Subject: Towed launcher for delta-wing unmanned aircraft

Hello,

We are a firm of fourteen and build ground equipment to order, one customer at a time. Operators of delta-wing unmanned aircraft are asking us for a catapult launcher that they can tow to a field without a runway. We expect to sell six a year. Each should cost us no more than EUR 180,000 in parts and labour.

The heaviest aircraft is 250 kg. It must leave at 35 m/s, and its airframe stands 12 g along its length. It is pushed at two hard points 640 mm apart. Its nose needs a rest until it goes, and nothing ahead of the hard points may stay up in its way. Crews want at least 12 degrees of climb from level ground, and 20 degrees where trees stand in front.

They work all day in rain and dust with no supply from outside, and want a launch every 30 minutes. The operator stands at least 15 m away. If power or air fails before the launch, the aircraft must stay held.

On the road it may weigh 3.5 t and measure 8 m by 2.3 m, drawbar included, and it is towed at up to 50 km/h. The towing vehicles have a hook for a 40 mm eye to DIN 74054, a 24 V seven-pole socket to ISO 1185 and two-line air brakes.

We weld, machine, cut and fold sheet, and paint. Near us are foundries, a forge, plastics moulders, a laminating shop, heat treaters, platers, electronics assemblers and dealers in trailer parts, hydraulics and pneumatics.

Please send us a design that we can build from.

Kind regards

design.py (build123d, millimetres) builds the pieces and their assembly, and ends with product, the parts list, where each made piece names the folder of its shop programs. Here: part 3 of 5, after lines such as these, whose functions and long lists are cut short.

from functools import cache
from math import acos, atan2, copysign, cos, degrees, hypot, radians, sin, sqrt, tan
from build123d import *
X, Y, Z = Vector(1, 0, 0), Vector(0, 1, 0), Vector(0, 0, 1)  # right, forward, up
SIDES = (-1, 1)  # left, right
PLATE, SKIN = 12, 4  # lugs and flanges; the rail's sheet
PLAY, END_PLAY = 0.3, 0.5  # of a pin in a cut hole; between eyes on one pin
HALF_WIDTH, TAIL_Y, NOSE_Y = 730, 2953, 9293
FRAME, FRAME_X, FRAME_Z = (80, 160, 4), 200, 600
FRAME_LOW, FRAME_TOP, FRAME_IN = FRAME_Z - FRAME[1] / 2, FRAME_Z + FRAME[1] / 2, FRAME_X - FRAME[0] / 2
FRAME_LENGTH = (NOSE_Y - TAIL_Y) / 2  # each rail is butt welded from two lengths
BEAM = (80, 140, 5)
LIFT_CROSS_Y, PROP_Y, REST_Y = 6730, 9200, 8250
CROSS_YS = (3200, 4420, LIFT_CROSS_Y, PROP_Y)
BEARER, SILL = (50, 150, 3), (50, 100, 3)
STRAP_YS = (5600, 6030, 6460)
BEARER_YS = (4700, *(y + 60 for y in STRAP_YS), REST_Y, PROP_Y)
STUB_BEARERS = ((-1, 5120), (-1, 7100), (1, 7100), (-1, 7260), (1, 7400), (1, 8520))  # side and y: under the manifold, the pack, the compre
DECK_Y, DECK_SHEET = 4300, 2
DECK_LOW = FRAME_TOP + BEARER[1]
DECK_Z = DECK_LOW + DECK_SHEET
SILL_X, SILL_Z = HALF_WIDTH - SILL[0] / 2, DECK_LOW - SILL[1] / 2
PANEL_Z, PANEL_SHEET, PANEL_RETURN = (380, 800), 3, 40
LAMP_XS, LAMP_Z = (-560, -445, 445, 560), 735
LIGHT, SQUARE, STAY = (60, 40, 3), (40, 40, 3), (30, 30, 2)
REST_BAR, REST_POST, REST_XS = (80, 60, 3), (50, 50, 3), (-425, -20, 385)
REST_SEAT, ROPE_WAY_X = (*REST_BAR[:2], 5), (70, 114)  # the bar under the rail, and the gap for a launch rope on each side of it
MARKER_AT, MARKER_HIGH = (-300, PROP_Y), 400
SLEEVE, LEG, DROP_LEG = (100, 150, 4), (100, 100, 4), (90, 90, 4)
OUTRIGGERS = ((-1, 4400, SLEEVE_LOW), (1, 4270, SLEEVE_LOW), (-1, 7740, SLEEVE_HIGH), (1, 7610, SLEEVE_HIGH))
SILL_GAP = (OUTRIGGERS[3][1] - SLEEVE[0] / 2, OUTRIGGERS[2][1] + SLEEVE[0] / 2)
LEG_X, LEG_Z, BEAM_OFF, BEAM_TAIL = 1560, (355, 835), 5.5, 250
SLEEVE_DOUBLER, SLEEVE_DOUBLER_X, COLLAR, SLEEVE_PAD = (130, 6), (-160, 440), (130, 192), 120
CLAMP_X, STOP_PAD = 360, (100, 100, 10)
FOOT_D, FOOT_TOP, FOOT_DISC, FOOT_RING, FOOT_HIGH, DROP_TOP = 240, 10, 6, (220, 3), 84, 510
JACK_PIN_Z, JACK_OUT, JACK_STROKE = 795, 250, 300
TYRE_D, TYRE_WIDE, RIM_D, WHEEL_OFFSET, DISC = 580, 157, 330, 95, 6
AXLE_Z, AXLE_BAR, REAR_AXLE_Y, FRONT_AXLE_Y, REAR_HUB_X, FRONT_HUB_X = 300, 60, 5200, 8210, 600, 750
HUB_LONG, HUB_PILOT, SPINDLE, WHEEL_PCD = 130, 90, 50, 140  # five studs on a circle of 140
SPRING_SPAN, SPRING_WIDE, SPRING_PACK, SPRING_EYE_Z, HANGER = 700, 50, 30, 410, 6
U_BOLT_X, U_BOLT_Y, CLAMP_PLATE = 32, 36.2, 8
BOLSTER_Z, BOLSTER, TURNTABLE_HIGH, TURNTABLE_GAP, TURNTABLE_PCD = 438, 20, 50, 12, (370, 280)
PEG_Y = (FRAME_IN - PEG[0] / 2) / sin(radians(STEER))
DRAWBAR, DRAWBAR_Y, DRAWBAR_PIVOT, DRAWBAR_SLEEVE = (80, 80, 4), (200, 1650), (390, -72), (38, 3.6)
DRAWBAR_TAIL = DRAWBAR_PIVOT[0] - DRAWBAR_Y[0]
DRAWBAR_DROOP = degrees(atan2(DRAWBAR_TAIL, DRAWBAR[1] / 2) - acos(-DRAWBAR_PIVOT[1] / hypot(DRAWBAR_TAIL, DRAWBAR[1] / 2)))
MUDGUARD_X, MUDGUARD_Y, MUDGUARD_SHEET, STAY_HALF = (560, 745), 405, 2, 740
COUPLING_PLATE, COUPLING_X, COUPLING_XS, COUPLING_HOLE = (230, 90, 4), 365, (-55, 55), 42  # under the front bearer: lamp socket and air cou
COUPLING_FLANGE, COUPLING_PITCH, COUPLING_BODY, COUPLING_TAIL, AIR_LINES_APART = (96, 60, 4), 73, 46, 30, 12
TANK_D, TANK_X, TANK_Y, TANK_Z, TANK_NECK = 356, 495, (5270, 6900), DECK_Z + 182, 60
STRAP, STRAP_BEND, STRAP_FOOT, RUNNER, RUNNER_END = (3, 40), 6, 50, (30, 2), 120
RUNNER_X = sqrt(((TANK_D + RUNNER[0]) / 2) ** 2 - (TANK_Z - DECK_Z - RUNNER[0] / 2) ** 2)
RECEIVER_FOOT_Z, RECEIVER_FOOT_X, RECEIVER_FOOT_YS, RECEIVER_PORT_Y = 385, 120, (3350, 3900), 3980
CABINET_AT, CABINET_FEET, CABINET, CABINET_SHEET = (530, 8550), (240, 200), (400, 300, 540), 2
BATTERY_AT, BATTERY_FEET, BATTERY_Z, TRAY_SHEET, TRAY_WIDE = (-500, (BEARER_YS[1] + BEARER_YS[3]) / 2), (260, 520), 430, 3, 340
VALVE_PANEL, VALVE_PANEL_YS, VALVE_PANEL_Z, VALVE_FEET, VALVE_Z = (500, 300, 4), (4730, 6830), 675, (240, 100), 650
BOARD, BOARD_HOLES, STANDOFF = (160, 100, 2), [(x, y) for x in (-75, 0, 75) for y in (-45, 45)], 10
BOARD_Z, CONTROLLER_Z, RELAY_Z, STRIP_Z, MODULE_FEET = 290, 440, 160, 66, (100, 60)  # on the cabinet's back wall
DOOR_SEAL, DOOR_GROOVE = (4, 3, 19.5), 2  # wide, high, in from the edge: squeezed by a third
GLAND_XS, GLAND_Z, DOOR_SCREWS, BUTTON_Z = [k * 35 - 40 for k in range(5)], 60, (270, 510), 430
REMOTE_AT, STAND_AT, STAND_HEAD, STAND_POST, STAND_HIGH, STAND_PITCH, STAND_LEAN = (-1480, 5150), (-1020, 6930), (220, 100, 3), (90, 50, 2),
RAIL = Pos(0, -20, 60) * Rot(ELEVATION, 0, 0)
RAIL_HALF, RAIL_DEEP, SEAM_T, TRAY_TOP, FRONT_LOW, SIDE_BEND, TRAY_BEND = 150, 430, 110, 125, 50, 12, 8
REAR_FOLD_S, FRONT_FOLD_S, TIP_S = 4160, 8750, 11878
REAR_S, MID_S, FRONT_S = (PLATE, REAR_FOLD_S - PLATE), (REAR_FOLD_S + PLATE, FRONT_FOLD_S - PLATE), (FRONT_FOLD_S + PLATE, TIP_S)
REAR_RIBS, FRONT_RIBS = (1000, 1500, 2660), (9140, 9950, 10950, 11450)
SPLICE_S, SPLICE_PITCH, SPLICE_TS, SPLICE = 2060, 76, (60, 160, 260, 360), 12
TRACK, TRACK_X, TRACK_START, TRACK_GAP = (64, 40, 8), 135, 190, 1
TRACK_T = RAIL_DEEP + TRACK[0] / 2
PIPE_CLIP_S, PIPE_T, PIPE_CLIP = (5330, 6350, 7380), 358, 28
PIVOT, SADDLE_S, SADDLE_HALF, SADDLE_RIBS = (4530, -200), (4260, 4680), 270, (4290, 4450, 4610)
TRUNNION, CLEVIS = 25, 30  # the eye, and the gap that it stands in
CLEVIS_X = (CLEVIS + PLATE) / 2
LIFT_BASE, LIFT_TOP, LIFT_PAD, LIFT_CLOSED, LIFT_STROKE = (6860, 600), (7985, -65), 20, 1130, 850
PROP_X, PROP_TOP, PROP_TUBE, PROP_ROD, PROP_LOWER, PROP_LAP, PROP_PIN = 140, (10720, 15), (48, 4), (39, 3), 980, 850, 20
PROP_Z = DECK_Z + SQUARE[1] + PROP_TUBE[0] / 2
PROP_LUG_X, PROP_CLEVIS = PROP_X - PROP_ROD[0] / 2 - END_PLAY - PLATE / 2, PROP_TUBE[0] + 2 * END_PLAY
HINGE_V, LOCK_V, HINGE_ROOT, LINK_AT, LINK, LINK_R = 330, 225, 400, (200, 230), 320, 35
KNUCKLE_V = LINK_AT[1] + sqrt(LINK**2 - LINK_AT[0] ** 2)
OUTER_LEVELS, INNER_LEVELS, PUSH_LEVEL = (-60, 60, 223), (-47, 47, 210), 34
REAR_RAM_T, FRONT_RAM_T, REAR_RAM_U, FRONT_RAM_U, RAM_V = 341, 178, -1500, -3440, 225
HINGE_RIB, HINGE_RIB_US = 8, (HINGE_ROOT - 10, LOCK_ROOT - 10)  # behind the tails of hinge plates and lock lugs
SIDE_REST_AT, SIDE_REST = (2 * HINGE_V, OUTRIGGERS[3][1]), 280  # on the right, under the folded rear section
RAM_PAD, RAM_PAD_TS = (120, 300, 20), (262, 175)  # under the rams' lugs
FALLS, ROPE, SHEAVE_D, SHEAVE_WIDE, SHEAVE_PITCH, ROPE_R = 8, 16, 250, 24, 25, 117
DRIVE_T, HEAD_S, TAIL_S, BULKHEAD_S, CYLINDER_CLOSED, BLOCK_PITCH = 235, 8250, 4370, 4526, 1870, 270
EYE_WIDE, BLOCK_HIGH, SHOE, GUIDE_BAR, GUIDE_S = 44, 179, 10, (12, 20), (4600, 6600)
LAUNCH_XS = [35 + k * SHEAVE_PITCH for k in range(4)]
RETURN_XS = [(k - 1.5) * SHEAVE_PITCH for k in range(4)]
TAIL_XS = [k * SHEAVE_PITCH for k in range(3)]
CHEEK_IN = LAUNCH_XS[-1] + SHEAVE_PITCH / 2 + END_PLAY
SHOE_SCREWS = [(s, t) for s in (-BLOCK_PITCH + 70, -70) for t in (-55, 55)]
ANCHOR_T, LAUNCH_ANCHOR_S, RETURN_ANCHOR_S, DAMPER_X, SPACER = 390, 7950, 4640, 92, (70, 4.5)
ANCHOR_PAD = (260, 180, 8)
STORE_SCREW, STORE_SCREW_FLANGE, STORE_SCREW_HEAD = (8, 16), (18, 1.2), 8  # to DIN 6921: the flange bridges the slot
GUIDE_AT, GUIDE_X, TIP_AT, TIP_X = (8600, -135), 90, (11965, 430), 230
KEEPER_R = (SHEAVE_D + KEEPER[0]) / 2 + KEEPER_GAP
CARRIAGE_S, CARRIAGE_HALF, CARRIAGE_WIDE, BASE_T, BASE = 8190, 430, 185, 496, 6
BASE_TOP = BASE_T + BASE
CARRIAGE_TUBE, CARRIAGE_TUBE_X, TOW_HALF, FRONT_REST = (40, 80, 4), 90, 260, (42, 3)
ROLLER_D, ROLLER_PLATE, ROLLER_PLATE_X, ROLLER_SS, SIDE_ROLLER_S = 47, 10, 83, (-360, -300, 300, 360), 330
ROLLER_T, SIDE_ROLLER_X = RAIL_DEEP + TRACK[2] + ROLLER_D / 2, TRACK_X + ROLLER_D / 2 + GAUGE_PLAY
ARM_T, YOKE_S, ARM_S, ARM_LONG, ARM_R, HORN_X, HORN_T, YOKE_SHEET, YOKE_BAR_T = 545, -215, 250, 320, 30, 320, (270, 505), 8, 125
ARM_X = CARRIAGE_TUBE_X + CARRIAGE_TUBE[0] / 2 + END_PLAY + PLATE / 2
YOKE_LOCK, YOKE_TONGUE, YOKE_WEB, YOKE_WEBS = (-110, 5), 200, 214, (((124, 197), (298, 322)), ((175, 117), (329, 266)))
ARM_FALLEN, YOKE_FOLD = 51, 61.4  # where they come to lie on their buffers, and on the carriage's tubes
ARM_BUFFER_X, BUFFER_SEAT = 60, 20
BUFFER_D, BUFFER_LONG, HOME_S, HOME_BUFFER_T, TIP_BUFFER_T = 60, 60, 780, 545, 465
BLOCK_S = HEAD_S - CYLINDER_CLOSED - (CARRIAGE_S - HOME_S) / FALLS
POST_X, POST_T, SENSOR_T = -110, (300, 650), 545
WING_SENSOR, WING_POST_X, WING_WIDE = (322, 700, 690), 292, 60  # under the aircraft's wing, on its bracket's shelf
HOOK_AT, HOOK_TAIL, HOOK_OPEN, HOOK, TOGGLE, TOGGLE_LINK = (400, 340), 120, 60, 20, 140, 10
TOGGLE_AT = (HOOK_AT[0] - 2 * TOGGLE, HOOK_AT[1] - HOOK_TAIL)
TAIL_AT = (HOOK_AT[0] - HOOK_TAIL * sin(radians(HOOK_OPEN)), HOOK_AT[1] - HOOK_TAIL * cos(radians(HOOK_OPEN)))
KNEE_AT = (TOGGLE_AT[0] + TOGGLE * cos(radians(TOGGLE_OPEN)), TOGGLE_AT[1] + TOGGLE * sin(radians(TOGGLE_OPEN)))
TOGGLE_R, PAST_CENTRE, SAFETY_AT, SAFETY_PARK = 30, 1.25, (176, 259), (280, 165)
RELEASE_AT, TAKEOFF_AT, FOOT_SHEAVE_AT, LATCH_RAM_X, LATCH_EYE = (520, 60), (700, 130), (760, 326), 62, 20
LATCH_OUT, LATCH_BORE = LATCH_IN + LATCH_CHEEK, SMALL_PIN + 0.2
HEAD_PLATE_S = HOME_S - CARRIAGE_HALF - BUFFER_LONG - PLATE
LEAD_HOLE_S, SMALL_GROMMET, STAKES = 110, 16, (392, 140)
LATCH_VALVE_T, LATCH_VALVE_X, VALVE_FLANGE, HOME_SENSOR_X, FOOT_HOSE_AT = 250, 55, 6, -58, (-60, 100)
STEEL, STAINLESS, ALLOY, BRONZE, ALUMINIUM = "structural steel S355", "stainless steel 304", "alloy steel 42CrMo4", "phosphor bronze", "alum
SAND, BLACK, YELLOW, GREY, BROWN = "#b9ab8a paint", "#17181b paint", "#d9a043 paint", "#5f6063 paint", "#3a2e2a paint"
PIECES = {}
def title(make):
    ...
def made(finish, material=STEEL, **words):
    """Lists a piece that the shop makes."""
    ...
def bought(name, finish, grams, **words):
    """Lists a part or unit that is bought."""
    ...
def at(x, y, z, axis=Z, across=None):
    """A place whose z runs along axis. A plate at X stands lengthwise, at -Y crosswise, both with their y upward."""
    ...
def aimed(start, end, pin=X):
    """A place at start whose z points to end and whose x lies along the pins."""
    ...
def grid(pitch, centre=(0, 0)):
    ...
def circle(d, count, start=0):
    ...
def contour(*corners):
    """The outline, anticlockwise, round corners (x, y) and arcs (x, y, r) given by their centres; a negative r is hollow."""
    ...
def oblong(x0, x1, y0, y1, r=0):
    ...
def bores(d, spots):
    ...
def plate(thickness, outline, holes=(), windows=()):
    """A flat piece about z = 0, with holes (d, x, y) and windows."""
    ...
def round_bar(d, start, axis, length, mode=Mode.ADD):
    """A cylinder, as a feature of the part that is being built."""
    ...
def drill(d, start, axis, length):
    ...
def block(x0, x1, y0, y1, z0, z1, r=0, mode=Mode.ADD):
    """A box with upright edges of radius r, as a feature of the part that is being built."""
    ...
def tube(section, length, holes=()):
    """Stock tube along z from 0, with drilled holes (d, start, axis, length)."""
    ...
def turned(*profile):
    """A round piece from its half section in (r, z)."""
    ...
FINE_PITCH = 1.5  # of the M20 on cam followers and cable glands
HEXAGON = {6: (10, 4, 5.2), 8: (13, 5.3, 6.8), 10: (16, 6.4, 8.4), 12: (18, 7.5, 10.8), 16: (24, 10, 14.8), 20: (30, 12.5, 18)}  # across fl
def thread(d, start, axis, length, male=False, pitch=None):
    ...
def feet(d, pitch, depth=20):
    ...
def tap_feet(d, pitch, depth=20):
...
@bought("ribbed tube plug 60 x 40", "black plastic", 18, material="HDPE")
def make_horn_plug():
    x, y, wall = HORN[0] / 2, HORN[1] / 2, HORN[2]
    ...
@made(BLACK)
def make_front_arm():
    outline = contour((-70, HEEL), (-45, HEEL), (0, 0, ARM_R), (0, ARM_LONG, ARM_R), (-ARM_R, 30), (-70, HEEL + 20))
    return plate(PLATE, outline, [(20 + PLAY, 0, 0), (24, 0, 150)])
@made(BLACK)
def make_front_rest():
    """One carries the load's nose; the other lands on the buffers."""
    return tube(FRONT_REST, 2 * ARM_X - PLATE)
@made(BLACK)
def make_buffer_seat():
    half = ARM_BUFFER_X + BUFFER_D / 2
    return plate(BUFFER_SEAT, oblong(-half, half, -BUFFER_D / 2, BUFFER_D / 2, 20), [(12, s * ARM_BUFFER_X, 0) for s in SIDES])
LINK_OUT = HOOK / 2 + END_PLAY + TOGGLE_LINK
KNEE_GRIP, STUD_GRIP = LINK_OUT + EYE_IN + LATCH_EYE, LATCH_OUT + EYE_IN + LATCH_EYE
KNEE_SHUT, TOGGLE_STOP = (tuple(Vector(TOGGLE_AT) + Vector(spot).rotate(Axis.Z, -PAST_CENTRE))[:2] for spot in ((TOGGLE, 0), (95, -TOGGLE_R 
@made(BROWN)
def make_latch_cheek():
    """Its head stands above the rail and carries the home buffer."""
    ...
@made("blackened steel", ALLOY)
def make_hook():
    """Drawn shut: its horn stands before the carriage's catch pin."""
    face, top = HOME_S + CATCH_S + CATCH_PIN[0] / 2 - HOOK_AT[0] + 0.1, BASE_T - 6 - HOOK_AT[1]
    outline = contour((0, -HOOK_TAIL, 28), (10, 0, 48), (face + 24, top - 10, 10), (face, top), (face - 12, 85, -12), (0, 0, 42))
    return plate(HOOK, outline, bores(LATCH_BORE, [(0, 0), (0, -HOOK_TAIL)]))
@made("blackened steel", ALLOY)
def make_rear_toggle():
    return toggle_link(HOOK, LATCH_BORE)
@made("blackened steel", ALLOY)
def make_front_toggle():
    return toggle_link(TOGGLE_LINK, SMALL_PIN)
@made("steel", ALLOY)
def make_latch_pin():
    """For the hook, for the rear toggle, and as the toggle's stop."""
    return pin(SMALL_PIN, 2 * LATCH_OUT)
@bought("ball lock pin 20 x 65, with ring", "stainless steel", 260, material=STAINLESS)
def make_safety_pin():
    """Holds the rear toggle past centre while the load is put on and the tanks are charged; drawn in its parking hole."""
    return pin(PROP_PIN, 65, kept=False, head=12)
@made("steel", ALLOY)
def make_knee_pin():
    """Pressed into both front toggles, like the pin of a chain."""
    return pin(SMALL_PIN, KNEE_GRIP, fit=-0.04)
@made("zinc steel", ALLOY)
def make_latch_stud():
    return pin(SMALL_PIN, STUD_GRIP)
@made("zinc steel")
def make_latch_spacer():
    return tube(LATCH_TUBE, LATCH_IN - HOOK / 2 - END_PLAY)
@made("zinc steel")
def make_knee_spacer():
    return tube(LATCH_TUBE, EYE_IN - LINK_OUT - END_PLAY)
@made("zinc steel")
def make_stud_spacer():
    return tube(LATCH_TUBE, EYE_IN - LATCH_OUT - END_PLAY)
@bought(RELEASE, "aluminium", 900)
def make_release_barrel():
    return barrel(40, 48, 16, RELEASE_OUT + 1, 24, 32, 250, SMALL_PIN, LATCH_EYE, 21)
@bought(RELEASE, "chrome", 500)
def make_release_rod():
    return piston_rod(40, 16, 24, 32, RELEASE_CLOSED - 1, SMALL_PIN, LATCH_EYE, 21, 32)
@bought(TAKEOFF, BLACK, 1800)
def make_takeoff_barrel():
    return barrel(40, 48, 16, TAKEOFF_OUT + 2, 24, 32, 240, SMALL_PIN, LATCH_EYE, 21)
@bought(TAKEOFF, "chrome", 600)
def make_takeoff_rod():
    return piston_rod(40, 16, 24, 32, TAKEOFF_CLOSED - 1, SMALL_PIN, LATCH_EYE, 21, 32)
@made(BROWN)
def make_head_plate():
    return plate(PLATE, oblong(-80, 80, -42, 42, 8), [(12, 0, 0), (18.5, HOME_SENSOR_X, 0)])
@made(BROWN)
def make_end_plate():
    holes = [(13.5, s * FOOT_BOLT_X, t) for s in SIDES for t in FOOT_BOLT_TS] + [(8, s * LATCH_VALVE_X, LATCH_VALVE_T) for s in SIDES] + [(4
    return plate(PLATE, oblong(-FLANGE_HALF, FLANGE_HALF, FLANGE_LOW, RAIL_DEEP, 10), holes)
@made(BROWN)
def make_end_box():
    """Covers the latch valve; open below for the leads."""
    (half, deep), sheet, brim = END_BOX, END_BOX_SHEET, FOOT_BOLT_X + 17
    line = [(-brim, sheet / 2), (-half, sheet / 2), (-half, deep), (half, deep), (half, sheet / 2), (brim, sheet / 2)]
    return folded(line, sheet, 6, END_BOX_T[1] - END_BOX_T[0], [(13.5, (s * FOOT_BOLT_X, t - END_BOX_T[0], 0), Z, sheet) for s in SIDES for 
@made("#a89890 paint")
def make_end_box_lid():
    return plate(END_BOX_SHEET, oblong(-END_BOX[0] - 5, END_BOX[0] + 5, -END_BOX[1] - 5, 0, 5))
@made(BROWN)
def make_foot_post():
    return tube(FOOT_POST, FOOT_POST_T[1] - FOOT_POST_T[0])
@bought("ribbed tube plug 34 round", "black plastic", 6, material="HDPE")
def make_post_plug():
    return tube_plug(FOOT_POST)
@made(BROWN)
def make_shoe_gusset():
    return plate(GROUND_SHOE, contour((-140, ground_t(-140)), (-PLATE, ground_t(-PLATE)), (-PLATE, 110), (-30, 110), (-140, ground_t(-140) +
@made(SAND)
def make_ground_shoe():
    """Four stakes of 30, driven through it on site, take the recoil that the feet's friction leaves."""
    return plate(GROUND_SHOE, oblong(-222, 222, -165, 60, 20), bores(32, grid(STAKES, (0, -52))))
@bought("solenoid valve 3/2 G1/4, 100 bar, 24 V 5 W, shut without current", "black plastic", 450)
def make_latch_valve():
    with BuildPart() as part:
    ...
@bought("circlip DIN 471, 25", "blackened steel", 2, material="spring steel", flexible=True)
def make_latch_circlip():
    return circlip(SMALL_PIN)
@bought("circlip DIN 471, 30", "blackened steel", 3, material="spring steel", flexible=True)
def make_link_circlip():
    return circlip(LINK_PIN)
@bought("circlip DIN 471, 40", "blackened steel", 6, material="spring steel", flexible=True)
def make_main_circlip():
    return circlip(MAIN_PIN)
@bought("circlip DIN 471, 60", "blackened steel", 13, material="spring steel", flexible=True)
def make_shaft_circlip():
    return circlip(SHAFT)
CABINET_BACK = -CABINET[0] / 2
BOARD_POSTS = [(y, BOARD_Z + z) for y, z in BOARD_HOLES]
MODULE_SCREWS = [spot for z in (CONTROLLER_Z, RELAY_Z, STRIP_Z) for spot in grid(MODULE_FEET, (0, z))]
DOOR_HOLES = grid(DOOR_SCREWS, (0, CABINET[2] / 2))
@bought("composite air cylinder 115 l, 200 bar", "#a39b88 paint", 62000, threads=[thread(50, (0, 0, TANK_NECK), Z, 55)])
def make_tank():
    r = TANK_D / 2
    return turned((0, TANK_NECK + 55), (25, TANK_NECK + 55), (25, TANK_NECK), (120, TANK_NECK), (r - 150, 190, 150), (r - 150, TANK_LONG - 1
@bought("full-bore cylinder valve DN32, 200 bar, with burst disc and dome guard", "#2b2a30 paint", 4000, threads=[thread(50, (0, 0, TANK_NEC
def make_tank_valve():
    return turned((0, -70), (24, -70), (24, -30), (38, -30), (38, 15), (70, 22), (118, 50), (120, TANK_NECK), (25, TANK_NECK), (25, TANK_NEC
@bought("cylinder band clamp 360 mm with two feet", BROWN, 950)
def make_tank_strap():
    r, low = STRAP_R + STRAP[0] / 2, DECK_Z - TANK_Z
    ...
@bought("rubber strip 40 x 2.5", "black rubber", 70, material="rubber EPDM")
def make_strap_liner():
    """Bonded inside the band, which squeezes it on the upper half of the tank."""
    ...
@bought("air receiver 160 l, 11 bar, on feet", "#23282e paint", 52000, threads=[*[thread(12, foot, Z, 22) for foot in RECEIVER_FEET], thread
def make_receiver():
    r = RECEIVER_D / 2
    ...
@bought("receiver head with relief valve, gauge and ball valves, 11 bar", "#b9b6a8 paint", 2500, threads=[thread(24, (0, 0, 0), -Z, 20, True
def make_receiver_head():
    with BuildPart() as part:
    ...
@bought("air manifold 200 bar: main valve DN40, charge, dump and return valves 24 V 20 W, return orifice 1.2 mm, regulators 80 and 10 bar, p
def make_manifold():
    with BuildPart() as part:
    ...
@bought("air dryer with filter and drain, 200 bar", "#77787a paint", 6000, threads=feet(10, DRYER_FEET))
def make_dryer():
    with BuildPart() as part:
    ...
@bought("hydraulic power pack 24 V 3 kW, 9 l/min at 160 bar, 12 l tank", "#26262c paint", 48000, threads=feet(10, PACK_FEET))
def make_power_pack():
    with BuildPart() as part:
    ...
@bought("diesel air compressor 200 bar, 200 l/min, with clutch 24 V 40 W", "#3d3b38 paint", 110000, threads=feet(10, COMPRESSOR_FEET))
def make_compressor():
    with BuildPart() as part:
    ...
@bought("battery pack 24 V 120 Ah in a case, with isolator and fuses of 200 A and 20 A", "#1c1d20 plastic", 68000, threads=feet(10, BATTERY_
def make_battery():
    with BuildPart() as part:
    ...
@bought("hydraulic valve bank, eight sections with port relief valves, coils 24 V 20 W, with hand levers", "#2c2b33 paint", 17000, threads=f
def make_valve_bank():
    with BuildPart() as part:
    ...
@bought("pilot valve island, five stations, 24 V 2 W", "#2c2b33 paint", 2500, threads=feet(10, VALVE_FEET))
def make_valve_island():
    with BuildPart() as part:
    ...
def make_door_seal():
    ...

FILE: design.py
@bought("steel enclosure 300 x 540 x 400", "#5b5250 paint", 13000, material=STEEL, threads=[thread(6, (CABINET[0] / 2, y, z), -X, 15) for y, z in DOOR_HOLES])
def make_cabinet():
    (deep, wide, high), wall = CABINET, CABINET_SHEET
    with BuildPart() as part:
        block(-deep / 2, deep / 2, -wide / 2, wide / 2, 0, high)
        block(wall - deep / 2, deep / 2 - 15, wall - wide / 2, wide / 2 - wall, wall, high - wall, mode=Mode.SUBTRACT)
        block(0, deep / 2, 25 - wide / 2, wide / 2 - 25, 25, high - 25, mode=Mode.SUBTRACT)
        with Locations(at(deep / 2 - DOOR_GROOVE, 0, 0, X)):
            add(make_door_seal(), mode=Mode.SUBTRACT)
        for y, z in DOOR_HOLES:
            drill(6, (deep / 2, y, z), -X, 15)
        for x, y in grid(CABINET_FEET):
            drill(11, (x, y, 0), Z, wall)
        for x in GLAND_XS:
            drill(20.5, (x, wide / 2, GLAND_Z), -Y, wall)
        for d, spots in ((4.2, BOARD_POSTS), (4.5, MODULE_SCREWS)):
            for y, z in spots:
                drill(d, (-deep / 2, y, z), X, wall)
    return part.part


@made("#5b5250 paint")
def make_cabinet_door():
    return plate(CABINET_SHEET, oblong(-CABINET[1] / 2, CABINET[1] / 2, 0, CABINET[2], 6), [*bores(6.6, DOOR_HOLES), (22.5, 0, BUTTON_Z)])


@bought("emergency stop button 22 mm, two NC contacts", "#c0281e plastic", 70, threads=[thread(22, (0, 0, 0), -Z, 15, True)])
def make_stop_button():
    return turned((0, -50), (10, -50), (10, -15), (11, -15), (11, 0), (15, 0), (15, 18), (20, 18), (12, 26, 8), (0, 34))


@bought("ring nut M22 x 1.5", "black plastic", 4, threads=[thread(22, (0, 0, 0), Z, 7)])
def make_button_nut():
    return turned((11, 0), (15, 0), (15, 7), (11, 7))


@bought("cable gland M20 x 1.5", "black plastic", 12, threads=[thread(20, (0, 0, 0), -Z, 10, True, FINE_PITCH)])
def make_gland():
    return turned((7.5, -10), (10, -10), (10, 0), (13, 0), (13, 20), (7.5, 24))


@bought("lock nut M20 x 1.5", "black plastic", 3, threads=[thread(20, (0, 0, 0), Z, 6, pitch=FINE_PITCH)])
def make_gland_nut():
    return turned((10, 0), (14, 0), (14, 6), (10, 6))


@bought("programmable controller 24 V, 16 inputs, 32 outputs of 2 A", "#8a8d90 plastic", 900, threads=feet(4, MODULE_FEET, 10))
def make_controller():
    with BuildPart() as part:
        block(-100, 100, -50, 50, 0, 45, 4)
        block(-100, 100, -28, 28, 45, 70, 4)
        tap_feet(4, MODULE_FEET, 10)
    return part.part


@bought("safety relay 24 V, two channels, contacts 10 A, with terminals", "#d8b020 plastic", 450, threads=feet(4, MODULE_FEET, 10))
def make_safety_relay():
    with BuildPart() as part:
        block(-60, 60, -45, 45, 0, 60, 4)
        block(-60, 60, -25, 25, 60, 95, 4)
        tap_feet(4, MODULE_FEET, 10)
    return part.part


@bought("terminal strip, 20 ways, on a rail", "#8a8d90 plastic", 300, threads=feet(4, MODULE_FEET, 10))
def make_terminal_strip():
    with BuildPart() as part:
        block(-70, 70, -38, 38, 0, 12, 3)
        block(-65, 65, -25, 25, 12, 45, 1)
        tap_feet(4, MODULE_FEET, 10)
    return part.part


@made("green", "FR4")
def make_driver_board():
    with BuildPart() as part:
        with BuildSketch():
            Rectangle(*BOARD[:2])
            with Locations(*BOARD_HOLES):
                Circle(1.6, mode=Mode.SUBTRACT)
        extrude(amount=BOARD[2])
    return part.part


def make_standoff():
    return turned((1.5, 0), (2.1, 0), (2.1, STANDOFF), (1.5, STANDOFF))


@bought("remote panel with key switch, weight selector, push button and emergency stop, IP65", "#6a5540 plastic", 3500)
def make_remote():
    with BuildPart() as part:
        block(-95, 95, -130, 130, 0, 90, 15)
        for y, d, high in ((-85, 44, 34), (-25, 28, 16), (30, 28, 22), (85, 28, 22)):
            round_bar(d, (0, y, 90), Z, high)
    return part.part


# ---------------------------------------------------------------- the yellow stand beside the chassis

@made(YELLOW)
def make_stand_post():
    return tube(STAND_POST, STAND_HIGH)


@made(YELLOW)
def make_stand_head():
    return tube(STAND_HEAD, 250)


@made(YELLOW)
def make_stand_brace():
    """A raking leg, cut from plate."""
    reach = STAND_HIGH * tan(radians(STAND_LEAN))
    return plate(8, contour((0, 0), (70, 0), (reach + 70, STAND_HIGH), (reach, STAND_HIGH)))


@made(YELLOW)
def make_stand_sole():
    return plate(SKIN, oblong(-55, 130, -STAND_PITCH / 2 - 35, STAND_PITCH / 2 + 35, 10))

# ---------------------------------------------------------------- flange bolts

@bought("hexagon flange bolt DIN 6921 M8x16, class 10.9", "zinc steel", 16, threads=[thread(STORE_SCREW[0], (0, 0, 0), -Z, STORE_SCREW[1], True)])
def make_store_screw():
    (d, length), (flange, rim) = STORE_SCREW, STORE_SCREW_FLANGE
    with BuildPart() as part:
        with BuildSketch():
            RegularPolygon(HEXAGON[d][0] / 2, 6, major_radius=False)
        extrude(amount=STORE_SCREW_HEAD)
        round_bar(flange, (0, 0, 0), Z, rim)
        round_bar(d, (0, 0, 0), -Z, length)
    return part.part


# ---------------------------------------------------------------- places

COUNT = {}


def copies(make, *places):
    COUNT[title(make)] = len(places)
    return [place * make() for place in places]

def fasteners(name, size, *places):
    PIECES[name], COUNT[name] = {"bought": size, "finish": "zinc steel"}, len(places)
    return [place * (make_standoff() if size.startswith("STANDOFF") else standard(size)) for place in places]


def rail(x, s, t, axis=Z, across=None):
    return RAIL * at(x, s, t, axis, across)


def pair(x, s, t):
    """Two plates that stand lengthwise on the rail, left and right."""
    return [rail(side * x, s, t, X) for side in SIDES]


def outward(x, s, t):
    return [rail(side * x, s, t, X * side) for side in SIDES]


def slant(start, end):
    return Rot(0, 0, degrees(atan2(end[1] - start[1], end[0] - start[0])))


SLEEVES = [Pos(0, y, z) * Rot(0, 0, 90 - 90 * s) for s, y, z in OUTRIGGERS]
LEGS = [sleeve * Pos(LEG_X, BEAM_OFF, -z) for sleeve, (_, _, z) in zip(SLEEVES, OUTRIGGERS)]
CLAMP_Y = BEAM_OFF - BEAM[0] / 2  # the beam's face under the clamp screw
AXLE_YS = (REAR_AXLE_Y, FRONT_AXLE_Y)
REAR_HUBS, FRONT_HUBS = ([at(s * x, y, AXLE_Z, X * s) for s in SIDES] for x, y in zip((REAR_HUB_X, FRONT_HUB_X), AXLE_YS))
WHEELS = [*(h * Pos(0, 0, DISC) * Rot(180, 0, 0) for h in REAR_HUBS + FRONT_HUBS), *(h * Pos(0, 0, DISC) for h in REAR_HUBS)]
SPRINGS = [(s * FRAME_X, y) for y in AXLE_YS for s in SIDES]
SPRING_EYES = [(x, y + k * SPRING_SPAN / 2) for x, y in SPRINGS for k in SIDES]
HANGERS = [at(x + k * (SPRING_WIDE + HANGER + 1) / 2, y, SPRING_EYE_Z, X) for x, y in SPRING_EYES for k in SIDES]
HANGER_OUT = SPRING_WIDE / 2 + HANGER + END_PLAY
RUNNER_XS = [s * TANK_X + k * RUNNER_X for s in SIDES for k in SIDES]
STEERED = Pos(0, FRONT_AXLE_Y, BOLSTER_Z)
DRAWBAR_HINGE = STEERED * Pos(0, *DRAWBAR_PIVOT)
DROOPED = DRAWBAR_HINGE * Rot(-DRAWBAR_DROOP, 0, 0)
BRAKE_Y, COUPLING_Z = VALVE_PANEL_YS[0], FRAME_TOP - COUPLING_PLATE[1] / 2
BRAKE_UNIT, COUPLINGS = at(HALF_WIDTH + VALVE_PANEL[2], BRAKE_Y, VALVE_Z, X), at(COUPLING_X, PROP_Y, COUPLING_Z, Y)
VALVE_PANELS = [*((-1, y) for y in VALVE_PANEL_YS), (1, BRAKE_Y)]  # side and y
IN_CABINET, STAND = Pos(*CABINET_AT, DECK_Z), Pos(*STAND_AT, SKIN)
BACK_WALL = CABINET_BACK + CABINET_SHEET
LIFT_RAM = aimed(LIFT_FROM, LIFT_TO)
PROPS = [Pos(s * PROP_X, 0, 0) * aimed(PROP_FROM, PROP_TO) for s in SIDES]
JACKS = [leg * at(0, 0, JACK_PIN_Z, -Z, Y) for leg in LEGS]

# The two folds are one design: the rear one lies on the right, upside down.
FOLDS = (rail(0, REAR_FOLD_S, REAR_RAM_T, -Z, Y), rail(0, FRONT_FOLD_S, FRONT_RAM_T, Z, Y))
RAM_US, RAM_SS, FOLD_UP = (REAR_RAM_U, FRONT_RAM_U), (REAR_FOLD_S + REAR_RAM_U, FRONT_FOLD_S + FRONT_RAM_U), (-1, 1)
GUIDE_PIVOT, PUSH_PIVOT, KNUCKLE = (-LINK_AT[0], LINK_AT[1]), LINK_AT, (0, KNUCKLE_V)
LINKAGE = ((GUIDE_PIVOT, INNER_LEVELS[1]), (PUSH_PIVOT, PUSH_LEVEL))
HINGE_LEVELS = [(level, 0) for level in OUTER_LEVELS] + [(level, 180) for level in INNER_LEVELS]
HINGE_PLATES = [fold * Pos(0, 0, level) * Rot(0, turn, 0) for fold in FOLDS for level, turn in HINGE_LEVELS]
FOLD_RAMS = [fold * aimed((u, RAM_V, 0), (*KNUCKLE, 0), Z) for fold, u in zip(FOLDS, RAM_US)]
HINGE_MIDDLE = (OUTER_LEVELS[0] + OUTER_LEVELS[2]) / 2


def dropped(k, spot, grip, middle=0):
    """A pin that goes into fold k from above."""
    return FOLDS[k] * at(*spot, middle + FOLD_UP[k] * grip / 2, Z * FOLD_UP[k])


CARRIAGE = RAIL * Pos(0, CARRIAGE_S, 0)
YOKE, FRONT_ARMS = CARRIAGE * Pos(0, YOKE_S, ARM_T), CARRIAGE * Pos(0, ARM_S, ARM_T) * Rot(-ARM_FALLEN, 0, 0)
TUBE_T, ROLLER_FACE = (BASE_TOP + TUBE_TOP) / 2, ROLLER_PLATE_X + ROLLER_PLATE / 2
ROLLERS = [(CARRIAGE * at(s * ROLLER_FACE, along, ROLLER_T, X * s), ROLLER_PLATE) for s in SIDES for along in ROLLER_SS]
ROLLERS += [(CARRIAGE * at(x, s, BASE_T, -Z), BASE) for x, s in grid((2 * SIDE_ROLLER_X, 2 * SIDE_ROLLER_S))]
RELEASE_RAM, TAKEOFF_RAM = RAIL * aimed((-LATCH_RAM_X, *RELEASE_AT), (-LATCH_RAM_X, *KNEE_AT)), RAIL * aimed((LATCH_RAM_X, *TAKEOFF_AT), (LATCH_RAM_X, *TAIL_AT))
SENSORS = ((rail(HOME_SENSOR_X, HEAD_PLATE_S + PLATE, HOME_BUFFER_T, Y), PLATE), (rail(POST_X, TIP_S + PLATE, SENSOR_T, -Y), SQUARE[1]), (rail(*WING_SENSOR), SKIN))
YOKE_LOCKED, SAFETY_PARKED = YOKE * at(ARM_X + PLATE / 2, *YOKE_LOCK, X), rail(LATCH_OUT, *SAFETY_PARK, X)
WEB_LINES = [[Vector(s * x, t) for x, t in line] for s in SIDES for line in YOKE_WEBS]
SLACK = END_PLAY / 2  # at each end of a spacer


def both_hands(xs):
    return sorted(s * x for s in SIDES for x in xs)


SHEAVE_SETS = {
    "head": (both_hands(LAUNCH_XS[:-1]), HEAD_S, DRIVE_T),
    "launch": (both_hands(LAUNCH_XS), BLOCK_S, DRIVE_T),
    "return": (RETURN_XS, BLOCK_S - BLOCK_PITCH, DRIVE_T),
    "tail": (TAIL_XS, TAIL_S, DRIVE_T),
    "guide": (both_hands([GUIDE_X]), *GUIDE_AT),
    "tip": (both_hands([TIP_X]), *TIP_AT),
    "foot": ([0], *FOOT_SHEAVE_AT),
}
TURNED_ROUND = {  # so that the ropes' slant presses each shoulder onto its bearing
    "head": [-x for x in LAUNCH_XS[:-1]], "launch": LAUNCH_XS, "return": [], "tail": TAIL_XS, "guide": [-GUIDE_X], "tip": [TIP_X], "foot": [0],
}
SHEAVES = [(name, rail(x, s, t, -X if x in TURNED_ROUND[name] else X)) for name, (xs, s, t) in SHEAVE_SETS.items() for x in xs]

# Headed pins: their circlip, their grip and their places.
PIVOT_GRIP = CLEVIS + 2 * PLATE
PINS = {
    "Pivot pin": ("Main circlip", PIVOT_GRIP, [*(at(s * (FRAME_X + PIVOT_GRIP / 2), PIVOT_AT.Y, PIVOT_AT.Z, X * s) for s in SIDES), at(-PIVOT_GRIP / 2, *LIFT_BASE, -X), rail(-PIVOT_GRIP / 2, *LIFT_TOP, -X)]),
    "Hinge pin": ("Main circlip", HINGE_GRIP, [dropped(k, (0, HINGE_V), HINGE_GRIP, HINGE_MIDDLE) for k in (0, 1)]),
    "Guide link pin": ("Link circlip", OUTER_GRIP, [fold * at(*GUIDE_PIVOT, -OUTER_GRIP / 2, -Z) for fold in FOLDS]),
    "Link pin": ("Link circlip", INNER_GRIP, [*(dropped(k, spot, INNER_GRIP) for k in (0, 1) for spot in (PUSH_PIVOT, KNUCKLE, (RAM_US[k], RAM_V))), DRAWBAR_HINGE * at(INNER_GRIP / 2, 0, 0, X)]),
    "Latch pin": ("Latch circlip", 2 * LATCH_OUT, [rail(-LATCH_OUT, *spot, -X) for spot in (HOOK_AT, TOGGLE_AT, TOGGLE_STOP)]),
    "Knee pin": ("Latch circlip", KNEE_GRIP, [rail(LINK_OUT, *KNEE_AT, X), rail(-LINK_OUT, *TAIL_AT, -X)]),
    "Latch stud": ("Latch circlip", STUD_GRIP, [rail(LATCH_OUT, *RELEASE_AT, X), rail(-LATCH_OUT, *TAKEOFF_AT, -X)]),
    "Head shaft": ("Shaft circlip", HEAD_GRIP, [rail(-HEAD_GRIP / 2, s, DRIVE_T, -X) for s in (HEAD_S, TAIL_S)]),
    "Guide shaft": ("Shaft circlip", GUIDE_GRIP, [rail(-GUIDE_GRIP / 2, *GUIDE_AT, -X)]),
    "Tip shaft": ("Shaft circlip", TIP_GRIP, [rail(-TIP_GRIP / 2, *TIP_AT, -X)]),
    "Foot shaft": ("Shaft circlip", 2 * LATCH_OUT, [rail(-LATCH_OUT, *FOOT_SHEAVE_AT, -X)]),
}
CLIPS = {kind: {f"{name}-{k + 1}": place * Pos(0, 0, -grip - END_PLAY) for name, (clip, grip, places) in PINS.items() if clip == kind for k, place in enumerate(places)}
         for kind, _, _ in PINS.values()}

if __name__ == "__main__":
    assembly = Compound(children=[
        *copies(make_frame_rail, *[at(s * FRAME_X, TAIL_Y + k * FRAME_LENGTH, FRAME_Z, Y) for k in (0, 1) for s in SIDES]),  # Frame rail
        *copies(make_frame_cross, *[at(-FRAME_IN, y, FRAME_Z, X) for y in CROSS_YS]),  # Frame cross
        *copies(make_bearer, *[at(SILL[0] - HALF_WIDTH, y, FRAME_TOP + BEARER[1] / 2, X) for y in BEARER_YS]),  # Bearer
        *copies(make_stub_bearer, *[at(s * FRAME_IN, y, FRAME_TOP + BEARER[1] / 2, X * s) for s, y in STUB_BEARERS]),  # Stub bearer
        *copies(make_rear_sill, *[at(s * SILL_X, DECK_Y, SILL_Z, Y) for s in SIDES]),  # Rear sill
        *copies(make_sill_sleeve, *[Pos(*spot, DECK_LOW - SILL[1]) for spot in STRAP_BOLTS[1]]),  # Sill sleeve
        *copies(make_front_sill, *[at(s * SILL_X, SILL_GAP[1], SILL_Z, Y) for s in SIDES]),  # Front sill
        *copies(make_deck, Pos(0, 0, DECK_Z - DECK_SHEET / 2)),  # Deck
        *copies(make_grommet, *[Pos(*spot, DECK_Z - DECK_SHEET / 2) for spot in DECK_GROMMETS]),  # Grommet
        *copies(make_rear_panel, at(0, TAIL_Y, PANEL_Z[0], -Y)),  # Rear panel
        *copies(make_lamp, *[at(x, TAIL_Y - PANEL_SHEET, LAMP_Z, -Y) for x in LAMP_XS]),  # Lamp
        *fasteners("Lamp nut", "ISO10511 M12", *[at(x, TAIL_Y, LAMP_Z, Y) for x in LAMP_XS]),  # Lamp nut
        *copies(make_receiver_bearer, *[at(-HALF_WIDTH, y, RECEIVER_FOOT_Z - LIGHT[1] / 2, X) for y in RECEIVER_FOOT_YS]),  # Receiver bearer
        *copies(make_bearer_sleeve, *[Pos(x, y, RECEIVER_FOOT_Z - LIGHT[1]) for x in RECEIVER_BOLT_XS for y in RECEIVER_FOOT_YS]),  # Bearer sleeve
        *copies(make_receiver_hanger, *[Pos(s * FRAME_X, y, RECEIVER_FOOT_Z) for y in RECEIVER_FOOT_YS for s in SIDES]),  # Receiver hanger
        *copies(make_side_guard, *[at(s * (HALF_WIDTH - LIGHT[1] / 2), TAIL_Y + PANEL_RETURN + 10, RECEIVER_FOOT_Z + LIGHT[0] / 2, Y, Z) for s in SIDES]),  # Side guard
        *copies(make_pedestal, *[at(s * FRAME_X + k * CLEVIS_X, PIVOT_AT.Y, PIVOT_AT.Z, X) for k in SIDES for s in SIDES]),  # Pedestal
        *copies(make_lift_base_lug, *[at(s * CLEVIS_X, *LIFT_BASE, X, -Z) for s in SIDES]),  # Lift base lug
        *copies(make_rest_post, *[Pos(x, REST_Y, DECK_LOW) for x in REST_XS], Pos(*SIDE_REST_AT, DECK_LOW)),  # Rest post
        *copies(make_rest_bar, at(-ROPE_WAY_X[0], REST_Y, LEVEL_Z - REST_BAR[1] / 2, X)),  # Rest bar
        *copies(make_left_rest_arm, at(-ROPE_WAY_X[1], REST_Y, LEVEL_Z - REST_BAR[1] / 2, -X)),  # Left rest arm
        *copies(make_right_rest_arm, at(ROPE_WAY_X[1], REST_Y, LEVEL_Z - REST_BAR[1] / 2, X)),  # Right rest arm
        *copies(make_side_rest, at(SIDE_REST_AT[0] - SIDE_REST / 2, SIDE_REST_AT[1], LEVEL_Z - REST_BAR[1] / 2, X)),  # Side rest
        *copies(make_marker_post, Pos(*MARKER_AT, DECK_LOW)),  # Marker post
        *copies(make_prop_base_lug, *[at(s * PROP_X + k * (PROP_CLEVIS + HANGER) / 2, PROP_Y, PROP_Z, X) for s in SIDES for k in SIDES]),  # Prop base lug
        *copies(make_prop_rest, at(-FRAME_X, NOSE_Y - SQUARE[0] / 2, DECK_Z + SQUARE[1] / 2, X)),  # Prop rest
        *copies(make_tank_runner, *[at(x, STRAP_YS[0] - RUNNER_END, DECK_Z + RUNNER[0] / 2, Y) for x in RUNNER_XS]),  # Tank runner
        *copies(make_runner_plug, *[at(x, y, DECK_Z + RUNNER[0] / 2, Y * s) for s, y in zip(SIDES, (STRAP_YS[0] - RUNNER_END, STRAP_YS[-1] + RUNNER_END)) for x in RUNNER_XS]),  # Runner plug
        *copies(make_valve_panel, *[at(s * (HALF_WIDTH + VALVE_PANEL[2] / 2), y, VALVE_PANEL_Z, X) for s, y in VALVE_PANELS]),  # Valve panel
        *copies(make_battery_tray, Pos(BATTERY_AT[0] + TRAY_WIDE / 2, BATTERY_AT[1], BATTERY_Z) * Rot(0, 0, 90)),  # Battery tray

        *copies(make_rear_axle, Pos(0, REAR_AXLE_Y, AXLE_Z)),  # Rear axle
        *copies(make_front_axle, Pos(0, FRONT_AXLE_Y, AXLE_Z)),  # Front axle
        *copies(make_rear_hub, *REAR_HUBS),  # Rear hub
        *copies(make_front_hub, *FRONT_HUBS),  # Front hub
        *copies(make_rim, *WHEELS),  # Rim
        *copies(make_tyre, *WHEELS),  # Tyre
        *fasteners("Rear wheel bolt", "ISO4017 M12x25", *[h * Pos(*spot, 2 * DISC) for h in REAR_HUBS for spot in circle(WHEEL_PCD, 5)]),  # Rear wheel bolt
        *fasteners("Front wheel bolt", "ISO4017 M12x20", *[h * Pos(*spot, DISC) for h in FRONT_HUBS for spot in circle(WHEEL_PCD, 5)]),  # Front wheel bolt
        *copies(make_leaf_spring, *[at(*spot, SPRING_SEAT_Z, X) for spot in SPRINGS]),  # Leaf spring
        *copies(make_spring_plate, *[Pos(*spot, SPRING_SEAT_Z + SPRING_PACK + CLAMP_PLATE / 2) for spot in SPRINGS]),  # Spring plate
        *copies(make_u_bolt, *[Pos(x + k * U_BOLT_X, y, AXLE_Z) for x, y in SPRINGS for k in SIDES]),  # U bolt
        *fasteners("U bolt nut", "ISO10511 M12", *[Pos(*spot, SPRING_SEAT_Z + SPRING_PACK + CLAMP_PLATE) for centre in SPRINGS for spot in grid((2 * U_BOLT_X, 2 * U_BOLT_Y), centre)]),  # U bolt nut
        *copies(make_rear_hanger, *HANGERS[:8]),  # Rear hanger
        *copies(make_front_hanger, *HANGERS[8:]),  # Front hanger
        *fasteners("Spring bolt", "ISO4017 M16x90", *[at(x + copysign(HANGER_OUT, x), y, SPRING_EYE_Z, X * copysign(1, x)) for x, y in SPRING_EYES]),  # Spring bolt
        *fasteners("Spring nut", "ISO10511 M16", *[at(x - copysign(HANGER_OUT, x), y, SPRING_EYE_Z, X * copysign(1, -x)) for x, y in SPRING_EYES]),  # Spring nut
        *copies(make_bolster, STEERED * Pos(0, 0, BOLSTER / 2)),  # Bolster
        *copies(make_turntable_lower, STEERED * Pos(0, 0, BOLSTER)),  # Turntable lower
        *copies(make_turntable_upper, STEERED * Pos(0, 0, BOLSTER)),  # Turntable upper
        *copies(make_turntable_plate, Pos(0, FRONT_AXLE_Y, FRAME_LOW - PLATE / 2)),  # Turntable plate
        *fasteners("Bolster bolt", "ISO4017 M12x40", *[STEERED * at(*spot, 0, -Z) for spot in TURNTABLE_LOWER]),  # Bolster bolt
        *fasteners("Turntable bolt", "ISO4017 M12x50", *[STEERED * at(*spot, BOLSTER + TURNTABLE_GAP, -Z) for spot in TURNTABLE_UPPER]),  # Turntable bolt
        *copies(make_steering_peg, STEERED * Pos(0, PEG_Y, 0)),  # Steering peg
        *copies(make_drawbar_lug, *[DRAWBAR_HINGE * at(s * (INNER_GRIP - PLATE) / 2, 0, 0, X) for s in SIDES]),  # Drawbar lug
        *copies(make_drawbar, DROOPED * at(0, -DRAWBAR_TAIL, 0, Y)),  # Drawbar
        *copies(make_drawbar_sleeve, DROOPED * at(-DRAWBAR[0] / 2, 0, 0, X)),  # Drawbar sleeve
        *copies(make_towing_eye, DROOPED * Pos(0, DRAWBAR_Y[1] - DRAWBAR_PIVOT[0], 0)),  # Towing eye
        *copies(make_mudguard_stay, *[STEERED * at(-STAY_HALF, k * (MUDGUARD_Y - STAY[0] / 2), BOLSTER + STAY[1] / 2, X) for k in SIDES]),  # Mudguard stay
        *copies(make_mudguard, *[Pos(x, FRONT_AXLE_Y, AXLE_Z) * Rot(0, 0, 90) for x in (-MUDGUARD_X[0], MUDGUARD_X[1])]),  # Mudguard
        *copies(make_brake_unit, BRAKE_UNIT),  # Brake unit
        *copies(make_coupling_plate, COUPLINGS * Pos(0, 0, -COUPLING_PLATE[2] / 2)),  # Coupling plate
        *copies(make_trailer_socket, COUPLINGS * Pos(COUPLING_XS[0], 0)),  # Trailer socket
        *copies(make_air_coupling, COUPLINGS * Pos(COUPLING_XS[1], 0)),  # Air coupling
        *fasteners("Coupling screw", "ISO4762 M8x20", *[COUPLINGS * Pos(*spot, COUPLING_FLANGE[2]) for spot in COUPLING_SCREWS]),  # Coupling screw
        *fasteners("Coupling nut", "ISO10511 M8", *[COUPLINGS * at(*spot, -COUPLING_PLATE[2], -Z) for spot in COUPLING_SCREWS]),  # Coupling nut

        *copies(make_sleeve, *[o * at(-HALF_WIDTH, 0, 0, X) for o in SLEEVES]),  # Sleeve
        *copies(make_sleeve_doubler, *[o * at(0, k * (SLEEVE[0] + SLEEVE_DOUBLER[1]) / 2, 0, -Y) for o in SLEEVES for k in SIDES]),  # Sleeve doubler
        *copies(make_sleeve_collar, *[o * at(HALF_WIDTH + PLATE / 2, 0, 0, X) for o in SLEEVES]),  # Sleeve collar
        *copies(make_sleeve_pad, *[o * Pos(BEAM_TAIL - 5, 0, -(SLEEVE[1] + PLATE) / 2) for o in SLEEVES]),  # Sleeve pad
        *copies(make_clamp_nut, *[o * at(CLAMP_X, -SLEEVE[0] / 2, 0, -Y) for o in SLEEVES]),  # Clamp nut
        *fasteners("Clamp screw", "ISO4017 M16x35", *[o * at(CLAMP_X, CLAMP_Y - 35, 0, -Y) for o in SLEEVES]),  # Clamp screw
        *copies(make_outrigger_beam, *[o * at(BEAM_TAIL, BEAM_OFF, 0, X) for o in SLEEVES]),  # Outrigger beam
        *copies(make_stop_pad, *[o * at(CLAMP_X - 8, CLAMP_Y - STOP_PAD[2] / 2, 0, -Y) for o in SLEEVES]),  # Stop pad
        *copies(make_leg, *[leg * Pos(0, 0, LEG_Z[0]) for leg in LEGS]),  # Leg
        *copies(make_leg_cap, *[leg * Pos(0, 0, LEG_Z[1] + SKIN / 2) for leg in LEGS]),  # Leg cap
        *copies(make_drop_leg, *[leg * Pos(0, 0, FOOT_HIGH) for leg in LEGS]),  # Drop leg
        *copies(make_foot_top, *[leg * Pos(0, 0, FOOT_HIGH - FOOT_TOP / 2) for leg in LEGS]),  # Foot top
        *copies(make_foot_ring, *[leg * Pos(0, 0, FOOT_DISC) for leg in LEGS]),  # Foot ring
        *copies(make_foot_sole, *[leg * Pos(0, 0, FOOT_DISC / 2) for leg in LEGS]),  # Foot sole
        *copies(make_jack_barrel, *JACKS),  # Jack barrel
        *copies(make_jack_rod, *[jack * Pos(0, 0, JACK_OUT) for jack in JACKS]),  # Jack rod
        *fasteners("Jack bolt", "ISO4017 M20x130", *[leg * at(0, LEG[1] / 2, JACK_PIN_Z, Y) for leg in LEGS]),  # Jack bolt
        *fasteners("Jack nut", "ISO10511 M20", *[leg * at(0, -LEG[1] / 2, JACK_PIN_Z, -Y) for leg in LEGS]),  # Jack nut
        *fasteners("Foot bolt", "ISO4017 M16x35", *[leg * at(0, 0, FOOT_HIGH - FOOT_TOP, -Z) for leg in LEGS]),  # Foot bolt

        *copies(make_rear_tray, rail(0, REAR_S[0], 0)),  # Rear tray
        *copies(make_rear_left_side, rail(0, REAR_S[0], 0)),  # Rear left side
        *copies(make_rear_right_side, rail(0, REAR_S[0], 0)),  # Rear right side
        *copies(make_middle_tray, rail(0, MID_S[0], 0)),  # Middle tray
        *copies(make_middle_left_side, rail(0, MID_S[0], 0)),  # Middle left side
        *copies(make_middle_right_side, rail(0, MID_S[0], 0)),  # Middle right side
        *copies(make_front_tray, rail(0, FRONT_S[0], 0)),  # Front tray
        *copies(make_front_left_side, rail(0, FRONT_S[0], 0)),  # Front left side
        *copies(make_front_right_side, rail(0, FRONT_S[0], 0)),  # Front right side
        *copies(make_rear_rib, *[rail(0, s, 0, -Y) for s in REAR_RIBS]),  # Rear rib
        *copies(make_front_rib, *[rail(0, s, 0, -Y) for s in FRONT_RIBS]),  # Front rib
        *copies(make_hinge_rib, *[rail(0, REAR_FOLD_S - u, 0, -Y) for u in HINGE_RIB_US]),  # Hinge rib
        *copies(make_floor_rib, rail(0, FRONT_FOLD_S - HINGE_RIB_US[0], 0, -Y)),  # Floor rib
        *copies(make_fold_flange, *[rail(0, s + k * PLATE / 2, 0, -Y) for s in (REAR_FOLD_S, FRONT_FOLD_S) for k in SIDES]),  # Fold flange
        *copies(make_foot_flange, rail(0, PLATE / 2, 0, -Y)),  # Foot flange
        *copies(make_splice_plate, *pair(TRAY_HALF - SKIN - SPLICE / 2, SPLICE_S, 0)),  # Splice plate
        *copies(make_splice_packer, *pair(TRAY_HALF - SKIN / 2, SPLICE_S, 0)),  # Splice packer
        *fasteners("Splice bolt", "ISO4017 M12x20", *[rail(side * (RAIL_HALF if t > SEAM_T else TRAY_HALF), s, t, X * side) for side in SIDES for s in SPLICE_SS for t in SPLICE_TS]),  # Splice bolt
        *copies(make_rear_track, *[rail(s * TRACK_X, TRACK_START, TRACK_T, Y, -Z * s) for s in SIDES]),  # Rear track
        *copies(make_middle_track, *[rail(s * TRACK_X, REAR_FOLD_S, TRACK_T, Y, -Z * s) for s in SIDES]),  # Middle track
        *copies(make_front_track, *[rail(s * TRACK_X, FRONT_FOLD_S + TRACK_GAP, TRACK_T, Y, -Z * s) for s in SIDES]),  # Front track
        *copies(make_tip_plate, rail(0, TIP_S + PLATE / 2, 0, -Y)),  # Tip plate
        *copies(make_tip_cheek, *pair(RAIL_HALF + PLATE / 2, *TIP_AT)),  # Tip cheek
        *copies(make_sensor_post, rail(POST_X, TIP_S + PLATE + SQUARE[1] / 2, POST_T[0])),  # Sensor post
        *copies(make_wing_bracket, rail(0, WING_SENSOR[1] - WING_WIDE / 2, 0)),  # Wing bracket
        *copies(make_sensor, *[place for place, _ in SENSORS]),  # Sensor
        *copies(make_sensor_nut, *[place * at(0, 0, -grip, -Z) for place, grip in SENSORS]),  # Sensor nut
        *copies(make_buffer, rail(0, HEAD_PLATE_S + PLATE, HOME_BUFFER_T, Y), rail(0, TIP_S, TIP_BUFFER_T, -Y), *[CARRIAGE * Pos(s * ARM_BUFFER_X, TOW_S, TUBE_TOP + BUFFER_SEAT) for s in SIDES]),  # Buffer
        *copies(make_pipe_clip, *[rail(-RAIL_HALF, s, PIPE_T, -X) for s in PIPE_CLIP_S]),  # Pipe clip
        *fasteners("Clip screw", "ISO4762 M8x45", *[rail(-RAIL_HALF - PIPE_CLIP, s, PIPE_T, -X) for s in PIPE_CLIP_S]),  # Clip screw

        *fasteners("Clip nut", "ISO10511 M8", *[rail(-TRAY_HALF, s, PIPE_T, X) for s in PIPE_CLIP_S]),  # Clip nut
        *copies(make_lead_grommet, rail(HOME_SENSOR_X, LEAD_HOLE_S, RAIL_DEEP - SKIN / 2)),  # Lead grommet

        *copies(make_saddle_plate, rail(0, PIVOT[0], -PLATE / 2)),  # Saddle plate
        *copies(make_saddle_rib, *[rail(0, s, 0, Y, -X) for s in SADDLE_RIBS]),  # Saddle rib
        *copies(make_saddle_gusset, *[rail(0, s, 0, -Y) for s in SADDLE_RIBS]),  # Saddle gusset
        *copies(make_trunnion, *pair(FRAME_X, *PIVOT)),  # Trunnion
        *copies(make_trunnion_bush, *pair(FRAME_X, *PIVOT)),  # Trunnion bush
        *copies(make_lift_pad, rail(0, LIFT_TOP[0], -LIFT_PAD / 2)),  # Lift pad
        *copies(make_lift_top_lug, *pair(CLEVIS_X, *LIFT_TOP)),  # Lift top lug
        *copies(make_lift_barrel, LIFT_RAM),  # Lift barrel
        *copies(make_lift_rod, LIFT_RAM * Pos(0, 0, (LIFT_TO - LIFT_FROM).length - LIFT_CLOSED)),  # Lift rod
        *copies(make_pivot_pin, *PINS["Pivot pin"][2]),  # Pivot pin
        *copies(make_prop_tube, *[prop * Pos(0, 0, -PROP_END) for prop in PROPS]),  # Prop tube
        *copies(make_prop_rod, *[prop * Pos(0, 0, PROP_ROD_FROM) for prop in PROPS]),  # Prop rod
        *fasteners("Prop bolt", "ISO4017 M12x65", *[prop * at(s * PROP_TUBE[0] / 2, 0, PROP_BOLT, X * s) for s, prop in zip(SIDES, PROPS)]),  # Prop bolt
        *fasteners("Prop nut", "ISO10511 M12", *[prop * at(-s * PROP_TUBE[0] / 2, 0, PROP_BOLT, -X * s) for s, prop in zip(SIDES, PROPS)]),  # Prop nut
        *fasteners("Prop pivot bolt", "ISO4017 M20x90", *[prop * at(s * (PROP_CLEVIS / 2 + HANGER), 0, 0, X * s) for s, prop in zip(SIDES, PROPS)]),  # Prop pivot bolt
        *fasteners("Prop pivot nut", "ISO10511 M20", *[prop * at(-s * (PROP_CLEVIS / 2 + HANGER), 0, 0, -X * s) for s, prop in zip(SIDES, PROPS)]),  # Prop pivot nut
        *copies(make_prop_top_lug, *pair(PROP_LUG_X, *PROP_TOP)),  # Prop top lug
        *copies(make_prop_pin, *outward(PROP_X + PROP_ROD[0] / 2, *PROP_TOP)),  # Prop pin

        *copies(make_hinge_plate, *HINGE_PLATES),  # Hinge plate
        *copies(make_hinge_bush, *[place * Pos(0, HINGE_V, 0) for place in HINGE_PLATES]),  # Hinge bush
        *copies(make_lock_lug, *[place * Rot(180, 0, 0) for place in HINGE_PLATES]),  # Lock lug
        *copies(make_hinge_pin, *PINS["Hinge pin"][2]),  # Hinge pin
        *copies(make_lock_pin, *[dropped(k, (0, -LOCK_V), HINGE_GRIP - 1, HINGE_MIDDLE) for k in (0, 1)]),  # Lock pin
        *copies(make_fold_link, *[fold * Pos(*spot, k * level) * slant(spot, KNUCKLE) for fold in FOLDS for spot, level in LINKAGE for k in SIDES]),  # Fold link
        *copies(make_guide_link_boss, *[fold * Pos(*GUIDE_PIVOT, PLATE / 2 - INNER_LEVELS[1]) for fold in FOLDS]),  # Guide link boss
        *copies(make_push_link_boss, *[fold * Pos(*PUSH_PIVOT, PLATE / 2 - PUSH_LEVEL) for fold in FOLDS]),  # Push link boss
        *copies(make_guide_link_pin, *PINS["Guide link pin"][2]),  # Guide link pin
        *copies(make_link_pin, *PINS["Link pin"][2]),  # Link pin
        *copies(make_ram_lug, *[fold * Pos(u, RAM_V, level) for fold, u in zip(FOLDS, RAM_US) for level in INNER_LEVELS[:2]]),  # Ram lug
        *copies(make_ram_pad, *[rail(-k * (RAIL_HALF + RAM_PAD[2] / 2), s, t, X) for k, s, t in zip(SIDES, RAM_SS, RAM_PAD_TS)]),  # Ram pad
        *copies(make_pad_packer, rail(-TRAY_HALF - SKIN / 2, RAM_SS[1], 0, X)),  # Pad packer
        *copies(make_rear_ram_barrel, FOLD_RAMS[0]),  # Rear ram barrel
        *copies(make_rear_ram_rod, FOLD_RAMS[0] * Pos(0, 0, FOLD_OUT)),  # Rear ram rod
        *copies(make_front_ram_barrel, FOLD_RAMS[1]),  # Front ram barrel
        *copies(make_front_ram_rod, FOLD_RAMS[1] * Pos(0, 0, FOLD_OUT)),  # Front ram rod

        *copies(make_sheave, *[place for _, place in SHEAVES]),  # Sheave
        *copies(make_outer_race, *[place for _, place in SHEAVES]),  # Outer race
        *copies(make_inner_race, *[place for _, place in SHEAVES]),  # Inner race
        *copies(make_launch_barrel, rail(0, HEAD_S, DRIVE_T, -Y)),  # Launch barrel
        *copies(make_launch_rod, rail(0, BLOCK_S + CYLINDER_CLOSED, DRIVE_T, -Y)),  # Launch rod
        *copies(make_head_shaft, *PINS["Head shaft"][2]),  # Head shaft
        *copies(make_guide_shaft, *PINS["Guide shaft"][2]),  # Guide shaft
        *copies(make_tip_shaft, *PINS["Tip shaft"][2]),  # Tip shaft
        *copies(make_foot_shaft, *PINS["Foot shaft"][2]),  # Foot shaft
        *copies(make_block_shaft, *[rail(0, s, DRIVE_T, X) for s in (BLOCK_S, BLOCK_S - BLOCK_PITCH)]),  # Block shaft
        *copies(make_block_cheek, *pair(CHEEK_IN + PLATE / 2, BLOCK_S, DRIVE_T)),  # Block cheek
        *copies(make_block_shoe, *outward(SHOE_X, BLOCK_S, DRIVE_T)),  # Block shoe
        *fasteners("Shoe screw", "ISO10642 M8x20", *[place * Pos(*spot, SHOE) for place in outward(SHOE_X, BLOCK_S, DRIVE_T) for spot in SHOE_SCREWS]),  # Shoe screw
        *copies(make_block_spacer, *outward(BLOCK_SPACER_X + SLACK, BLOCK_S - BLOCK_PITCH, DRIVE_T)),  # Block spacer
        *copies(make_head_spacer, *outward(HEAD_SPACER_X + SLACK, HEAD_S, DRIVE_T)),  # Head spacer
        *copies(make_left_tail_spacer, rail(-TAIL_SPACER_XS[0] - SLACK, TAIL_S, DRIVE_T, -X)),  # Left tail spacer
        *copies(make_right_tail_spacer, rail(TAIL_SPACER_XS[1] + SLACK, TAIL_S, DRIVE_T, X)),  # Right tail spacer
        *copies(make_guide_spacer, rail(SHEAVE_PITCH / 2 - GUIDE_X + SLACK, *GUIDE_AT, X)),  # Guide spacer
        *copies(make_tip_spacer, *outward(RAIL_HALF + PLATE + SLACK, *TIP_AT)),  # Tip spacer
        *copies(make_foot_spacer, *outward(SHEAVE_PITCH / 2 + SLACK, *FOOT_SHEAVE_AT)),  # Foot spacer
        *copies(make_guide_bar, *[rail(x, GUIDE_S[0], t, Y) for x, t in grid((2 * TRAY_HALF - GUIDE_BAR[0], BLOCK_HIGH + GUIDE_BAR[1] + 1), (0, DRIVE_T))]),  # Guide bar
        *copies(make_head_doubler, *pair(RAIL_HALF + PLATE / 2, HEAD_S, DRIVE_T)),  # Head doubler
        *copies(make_bulkhead, rail(0, BULKHEAD_S, 0, -Y)),  # Bulkhead
        *copies(make_tail_doubler, *pair(RAIL_HALF + PLATE / 2, TAIL_S, DRIVE_T)),  # Tail doubler
        *copies(make_anchor_pad, *[rail(0, s, RAIL_DEEP - SKIN - ANCHOR_PAD[2] / 2) for s in (LAUNCH_ANCHOR_S, RETURN_ANCHOR_S)]),  # Anchor pad
        *copies(make_rope_anchor, *pair(LAUNCH_XS[0], LAUNCH_ANCHOR_S, ANCHOR_T), rail(RETURN_XS[-1], RETURN_ANCHOR_S, ANCHOR_T, X)),  # Rope anchor
        *copies(make_guide_cheek, *pair(GUIDE_CHEEK_X, *GUIDE_AT)),  # Guide cheek
        *copies(make_rope_keeper, rail(PLATE / 2 - GUIDE_CHEEK_X, GUIDE_AT[0], GUIDE_AT[1] - KEEPER_R, X)),  # Rope keeper
        *copies(make_end_damper, *[rail(s * DAMPER_X, BULKHEAD_S + PLATE / 2, DRIVE_T, Y) for s in SIDES]),  # End damper
        *copies(make_oil_store, rail(0, 0, SKIN)),  # Oil store
        *copies(make_store_screw, *[rail(*spot, 0, -Z) for spot in STORE_SCREWS]),  # Store screw

        *copies(make_carriage_base, CARRIAGE * Pos(0, 0, BASE_T + BASE / 2)),  # Carriage base
        *copies(make_roller_plate, *pair(ROLLER_PLATE_X, CARRIAGE_S, ROLLER_T)),  # Roller plate
        *copies(make_bumper_plate, CARRIAGE * at(0, CARRIAGE_HALF - ROLLER_PLATE / 2, BASE_T, -Y)),  # Bumper plate
        *copies(make_carriage_tube, *[CARRIAGE * at(s * CARRIAGE_TUBE_X, -TUBE_END, TUBE_T, Y) for s in SIDES]),  # Carriage tube
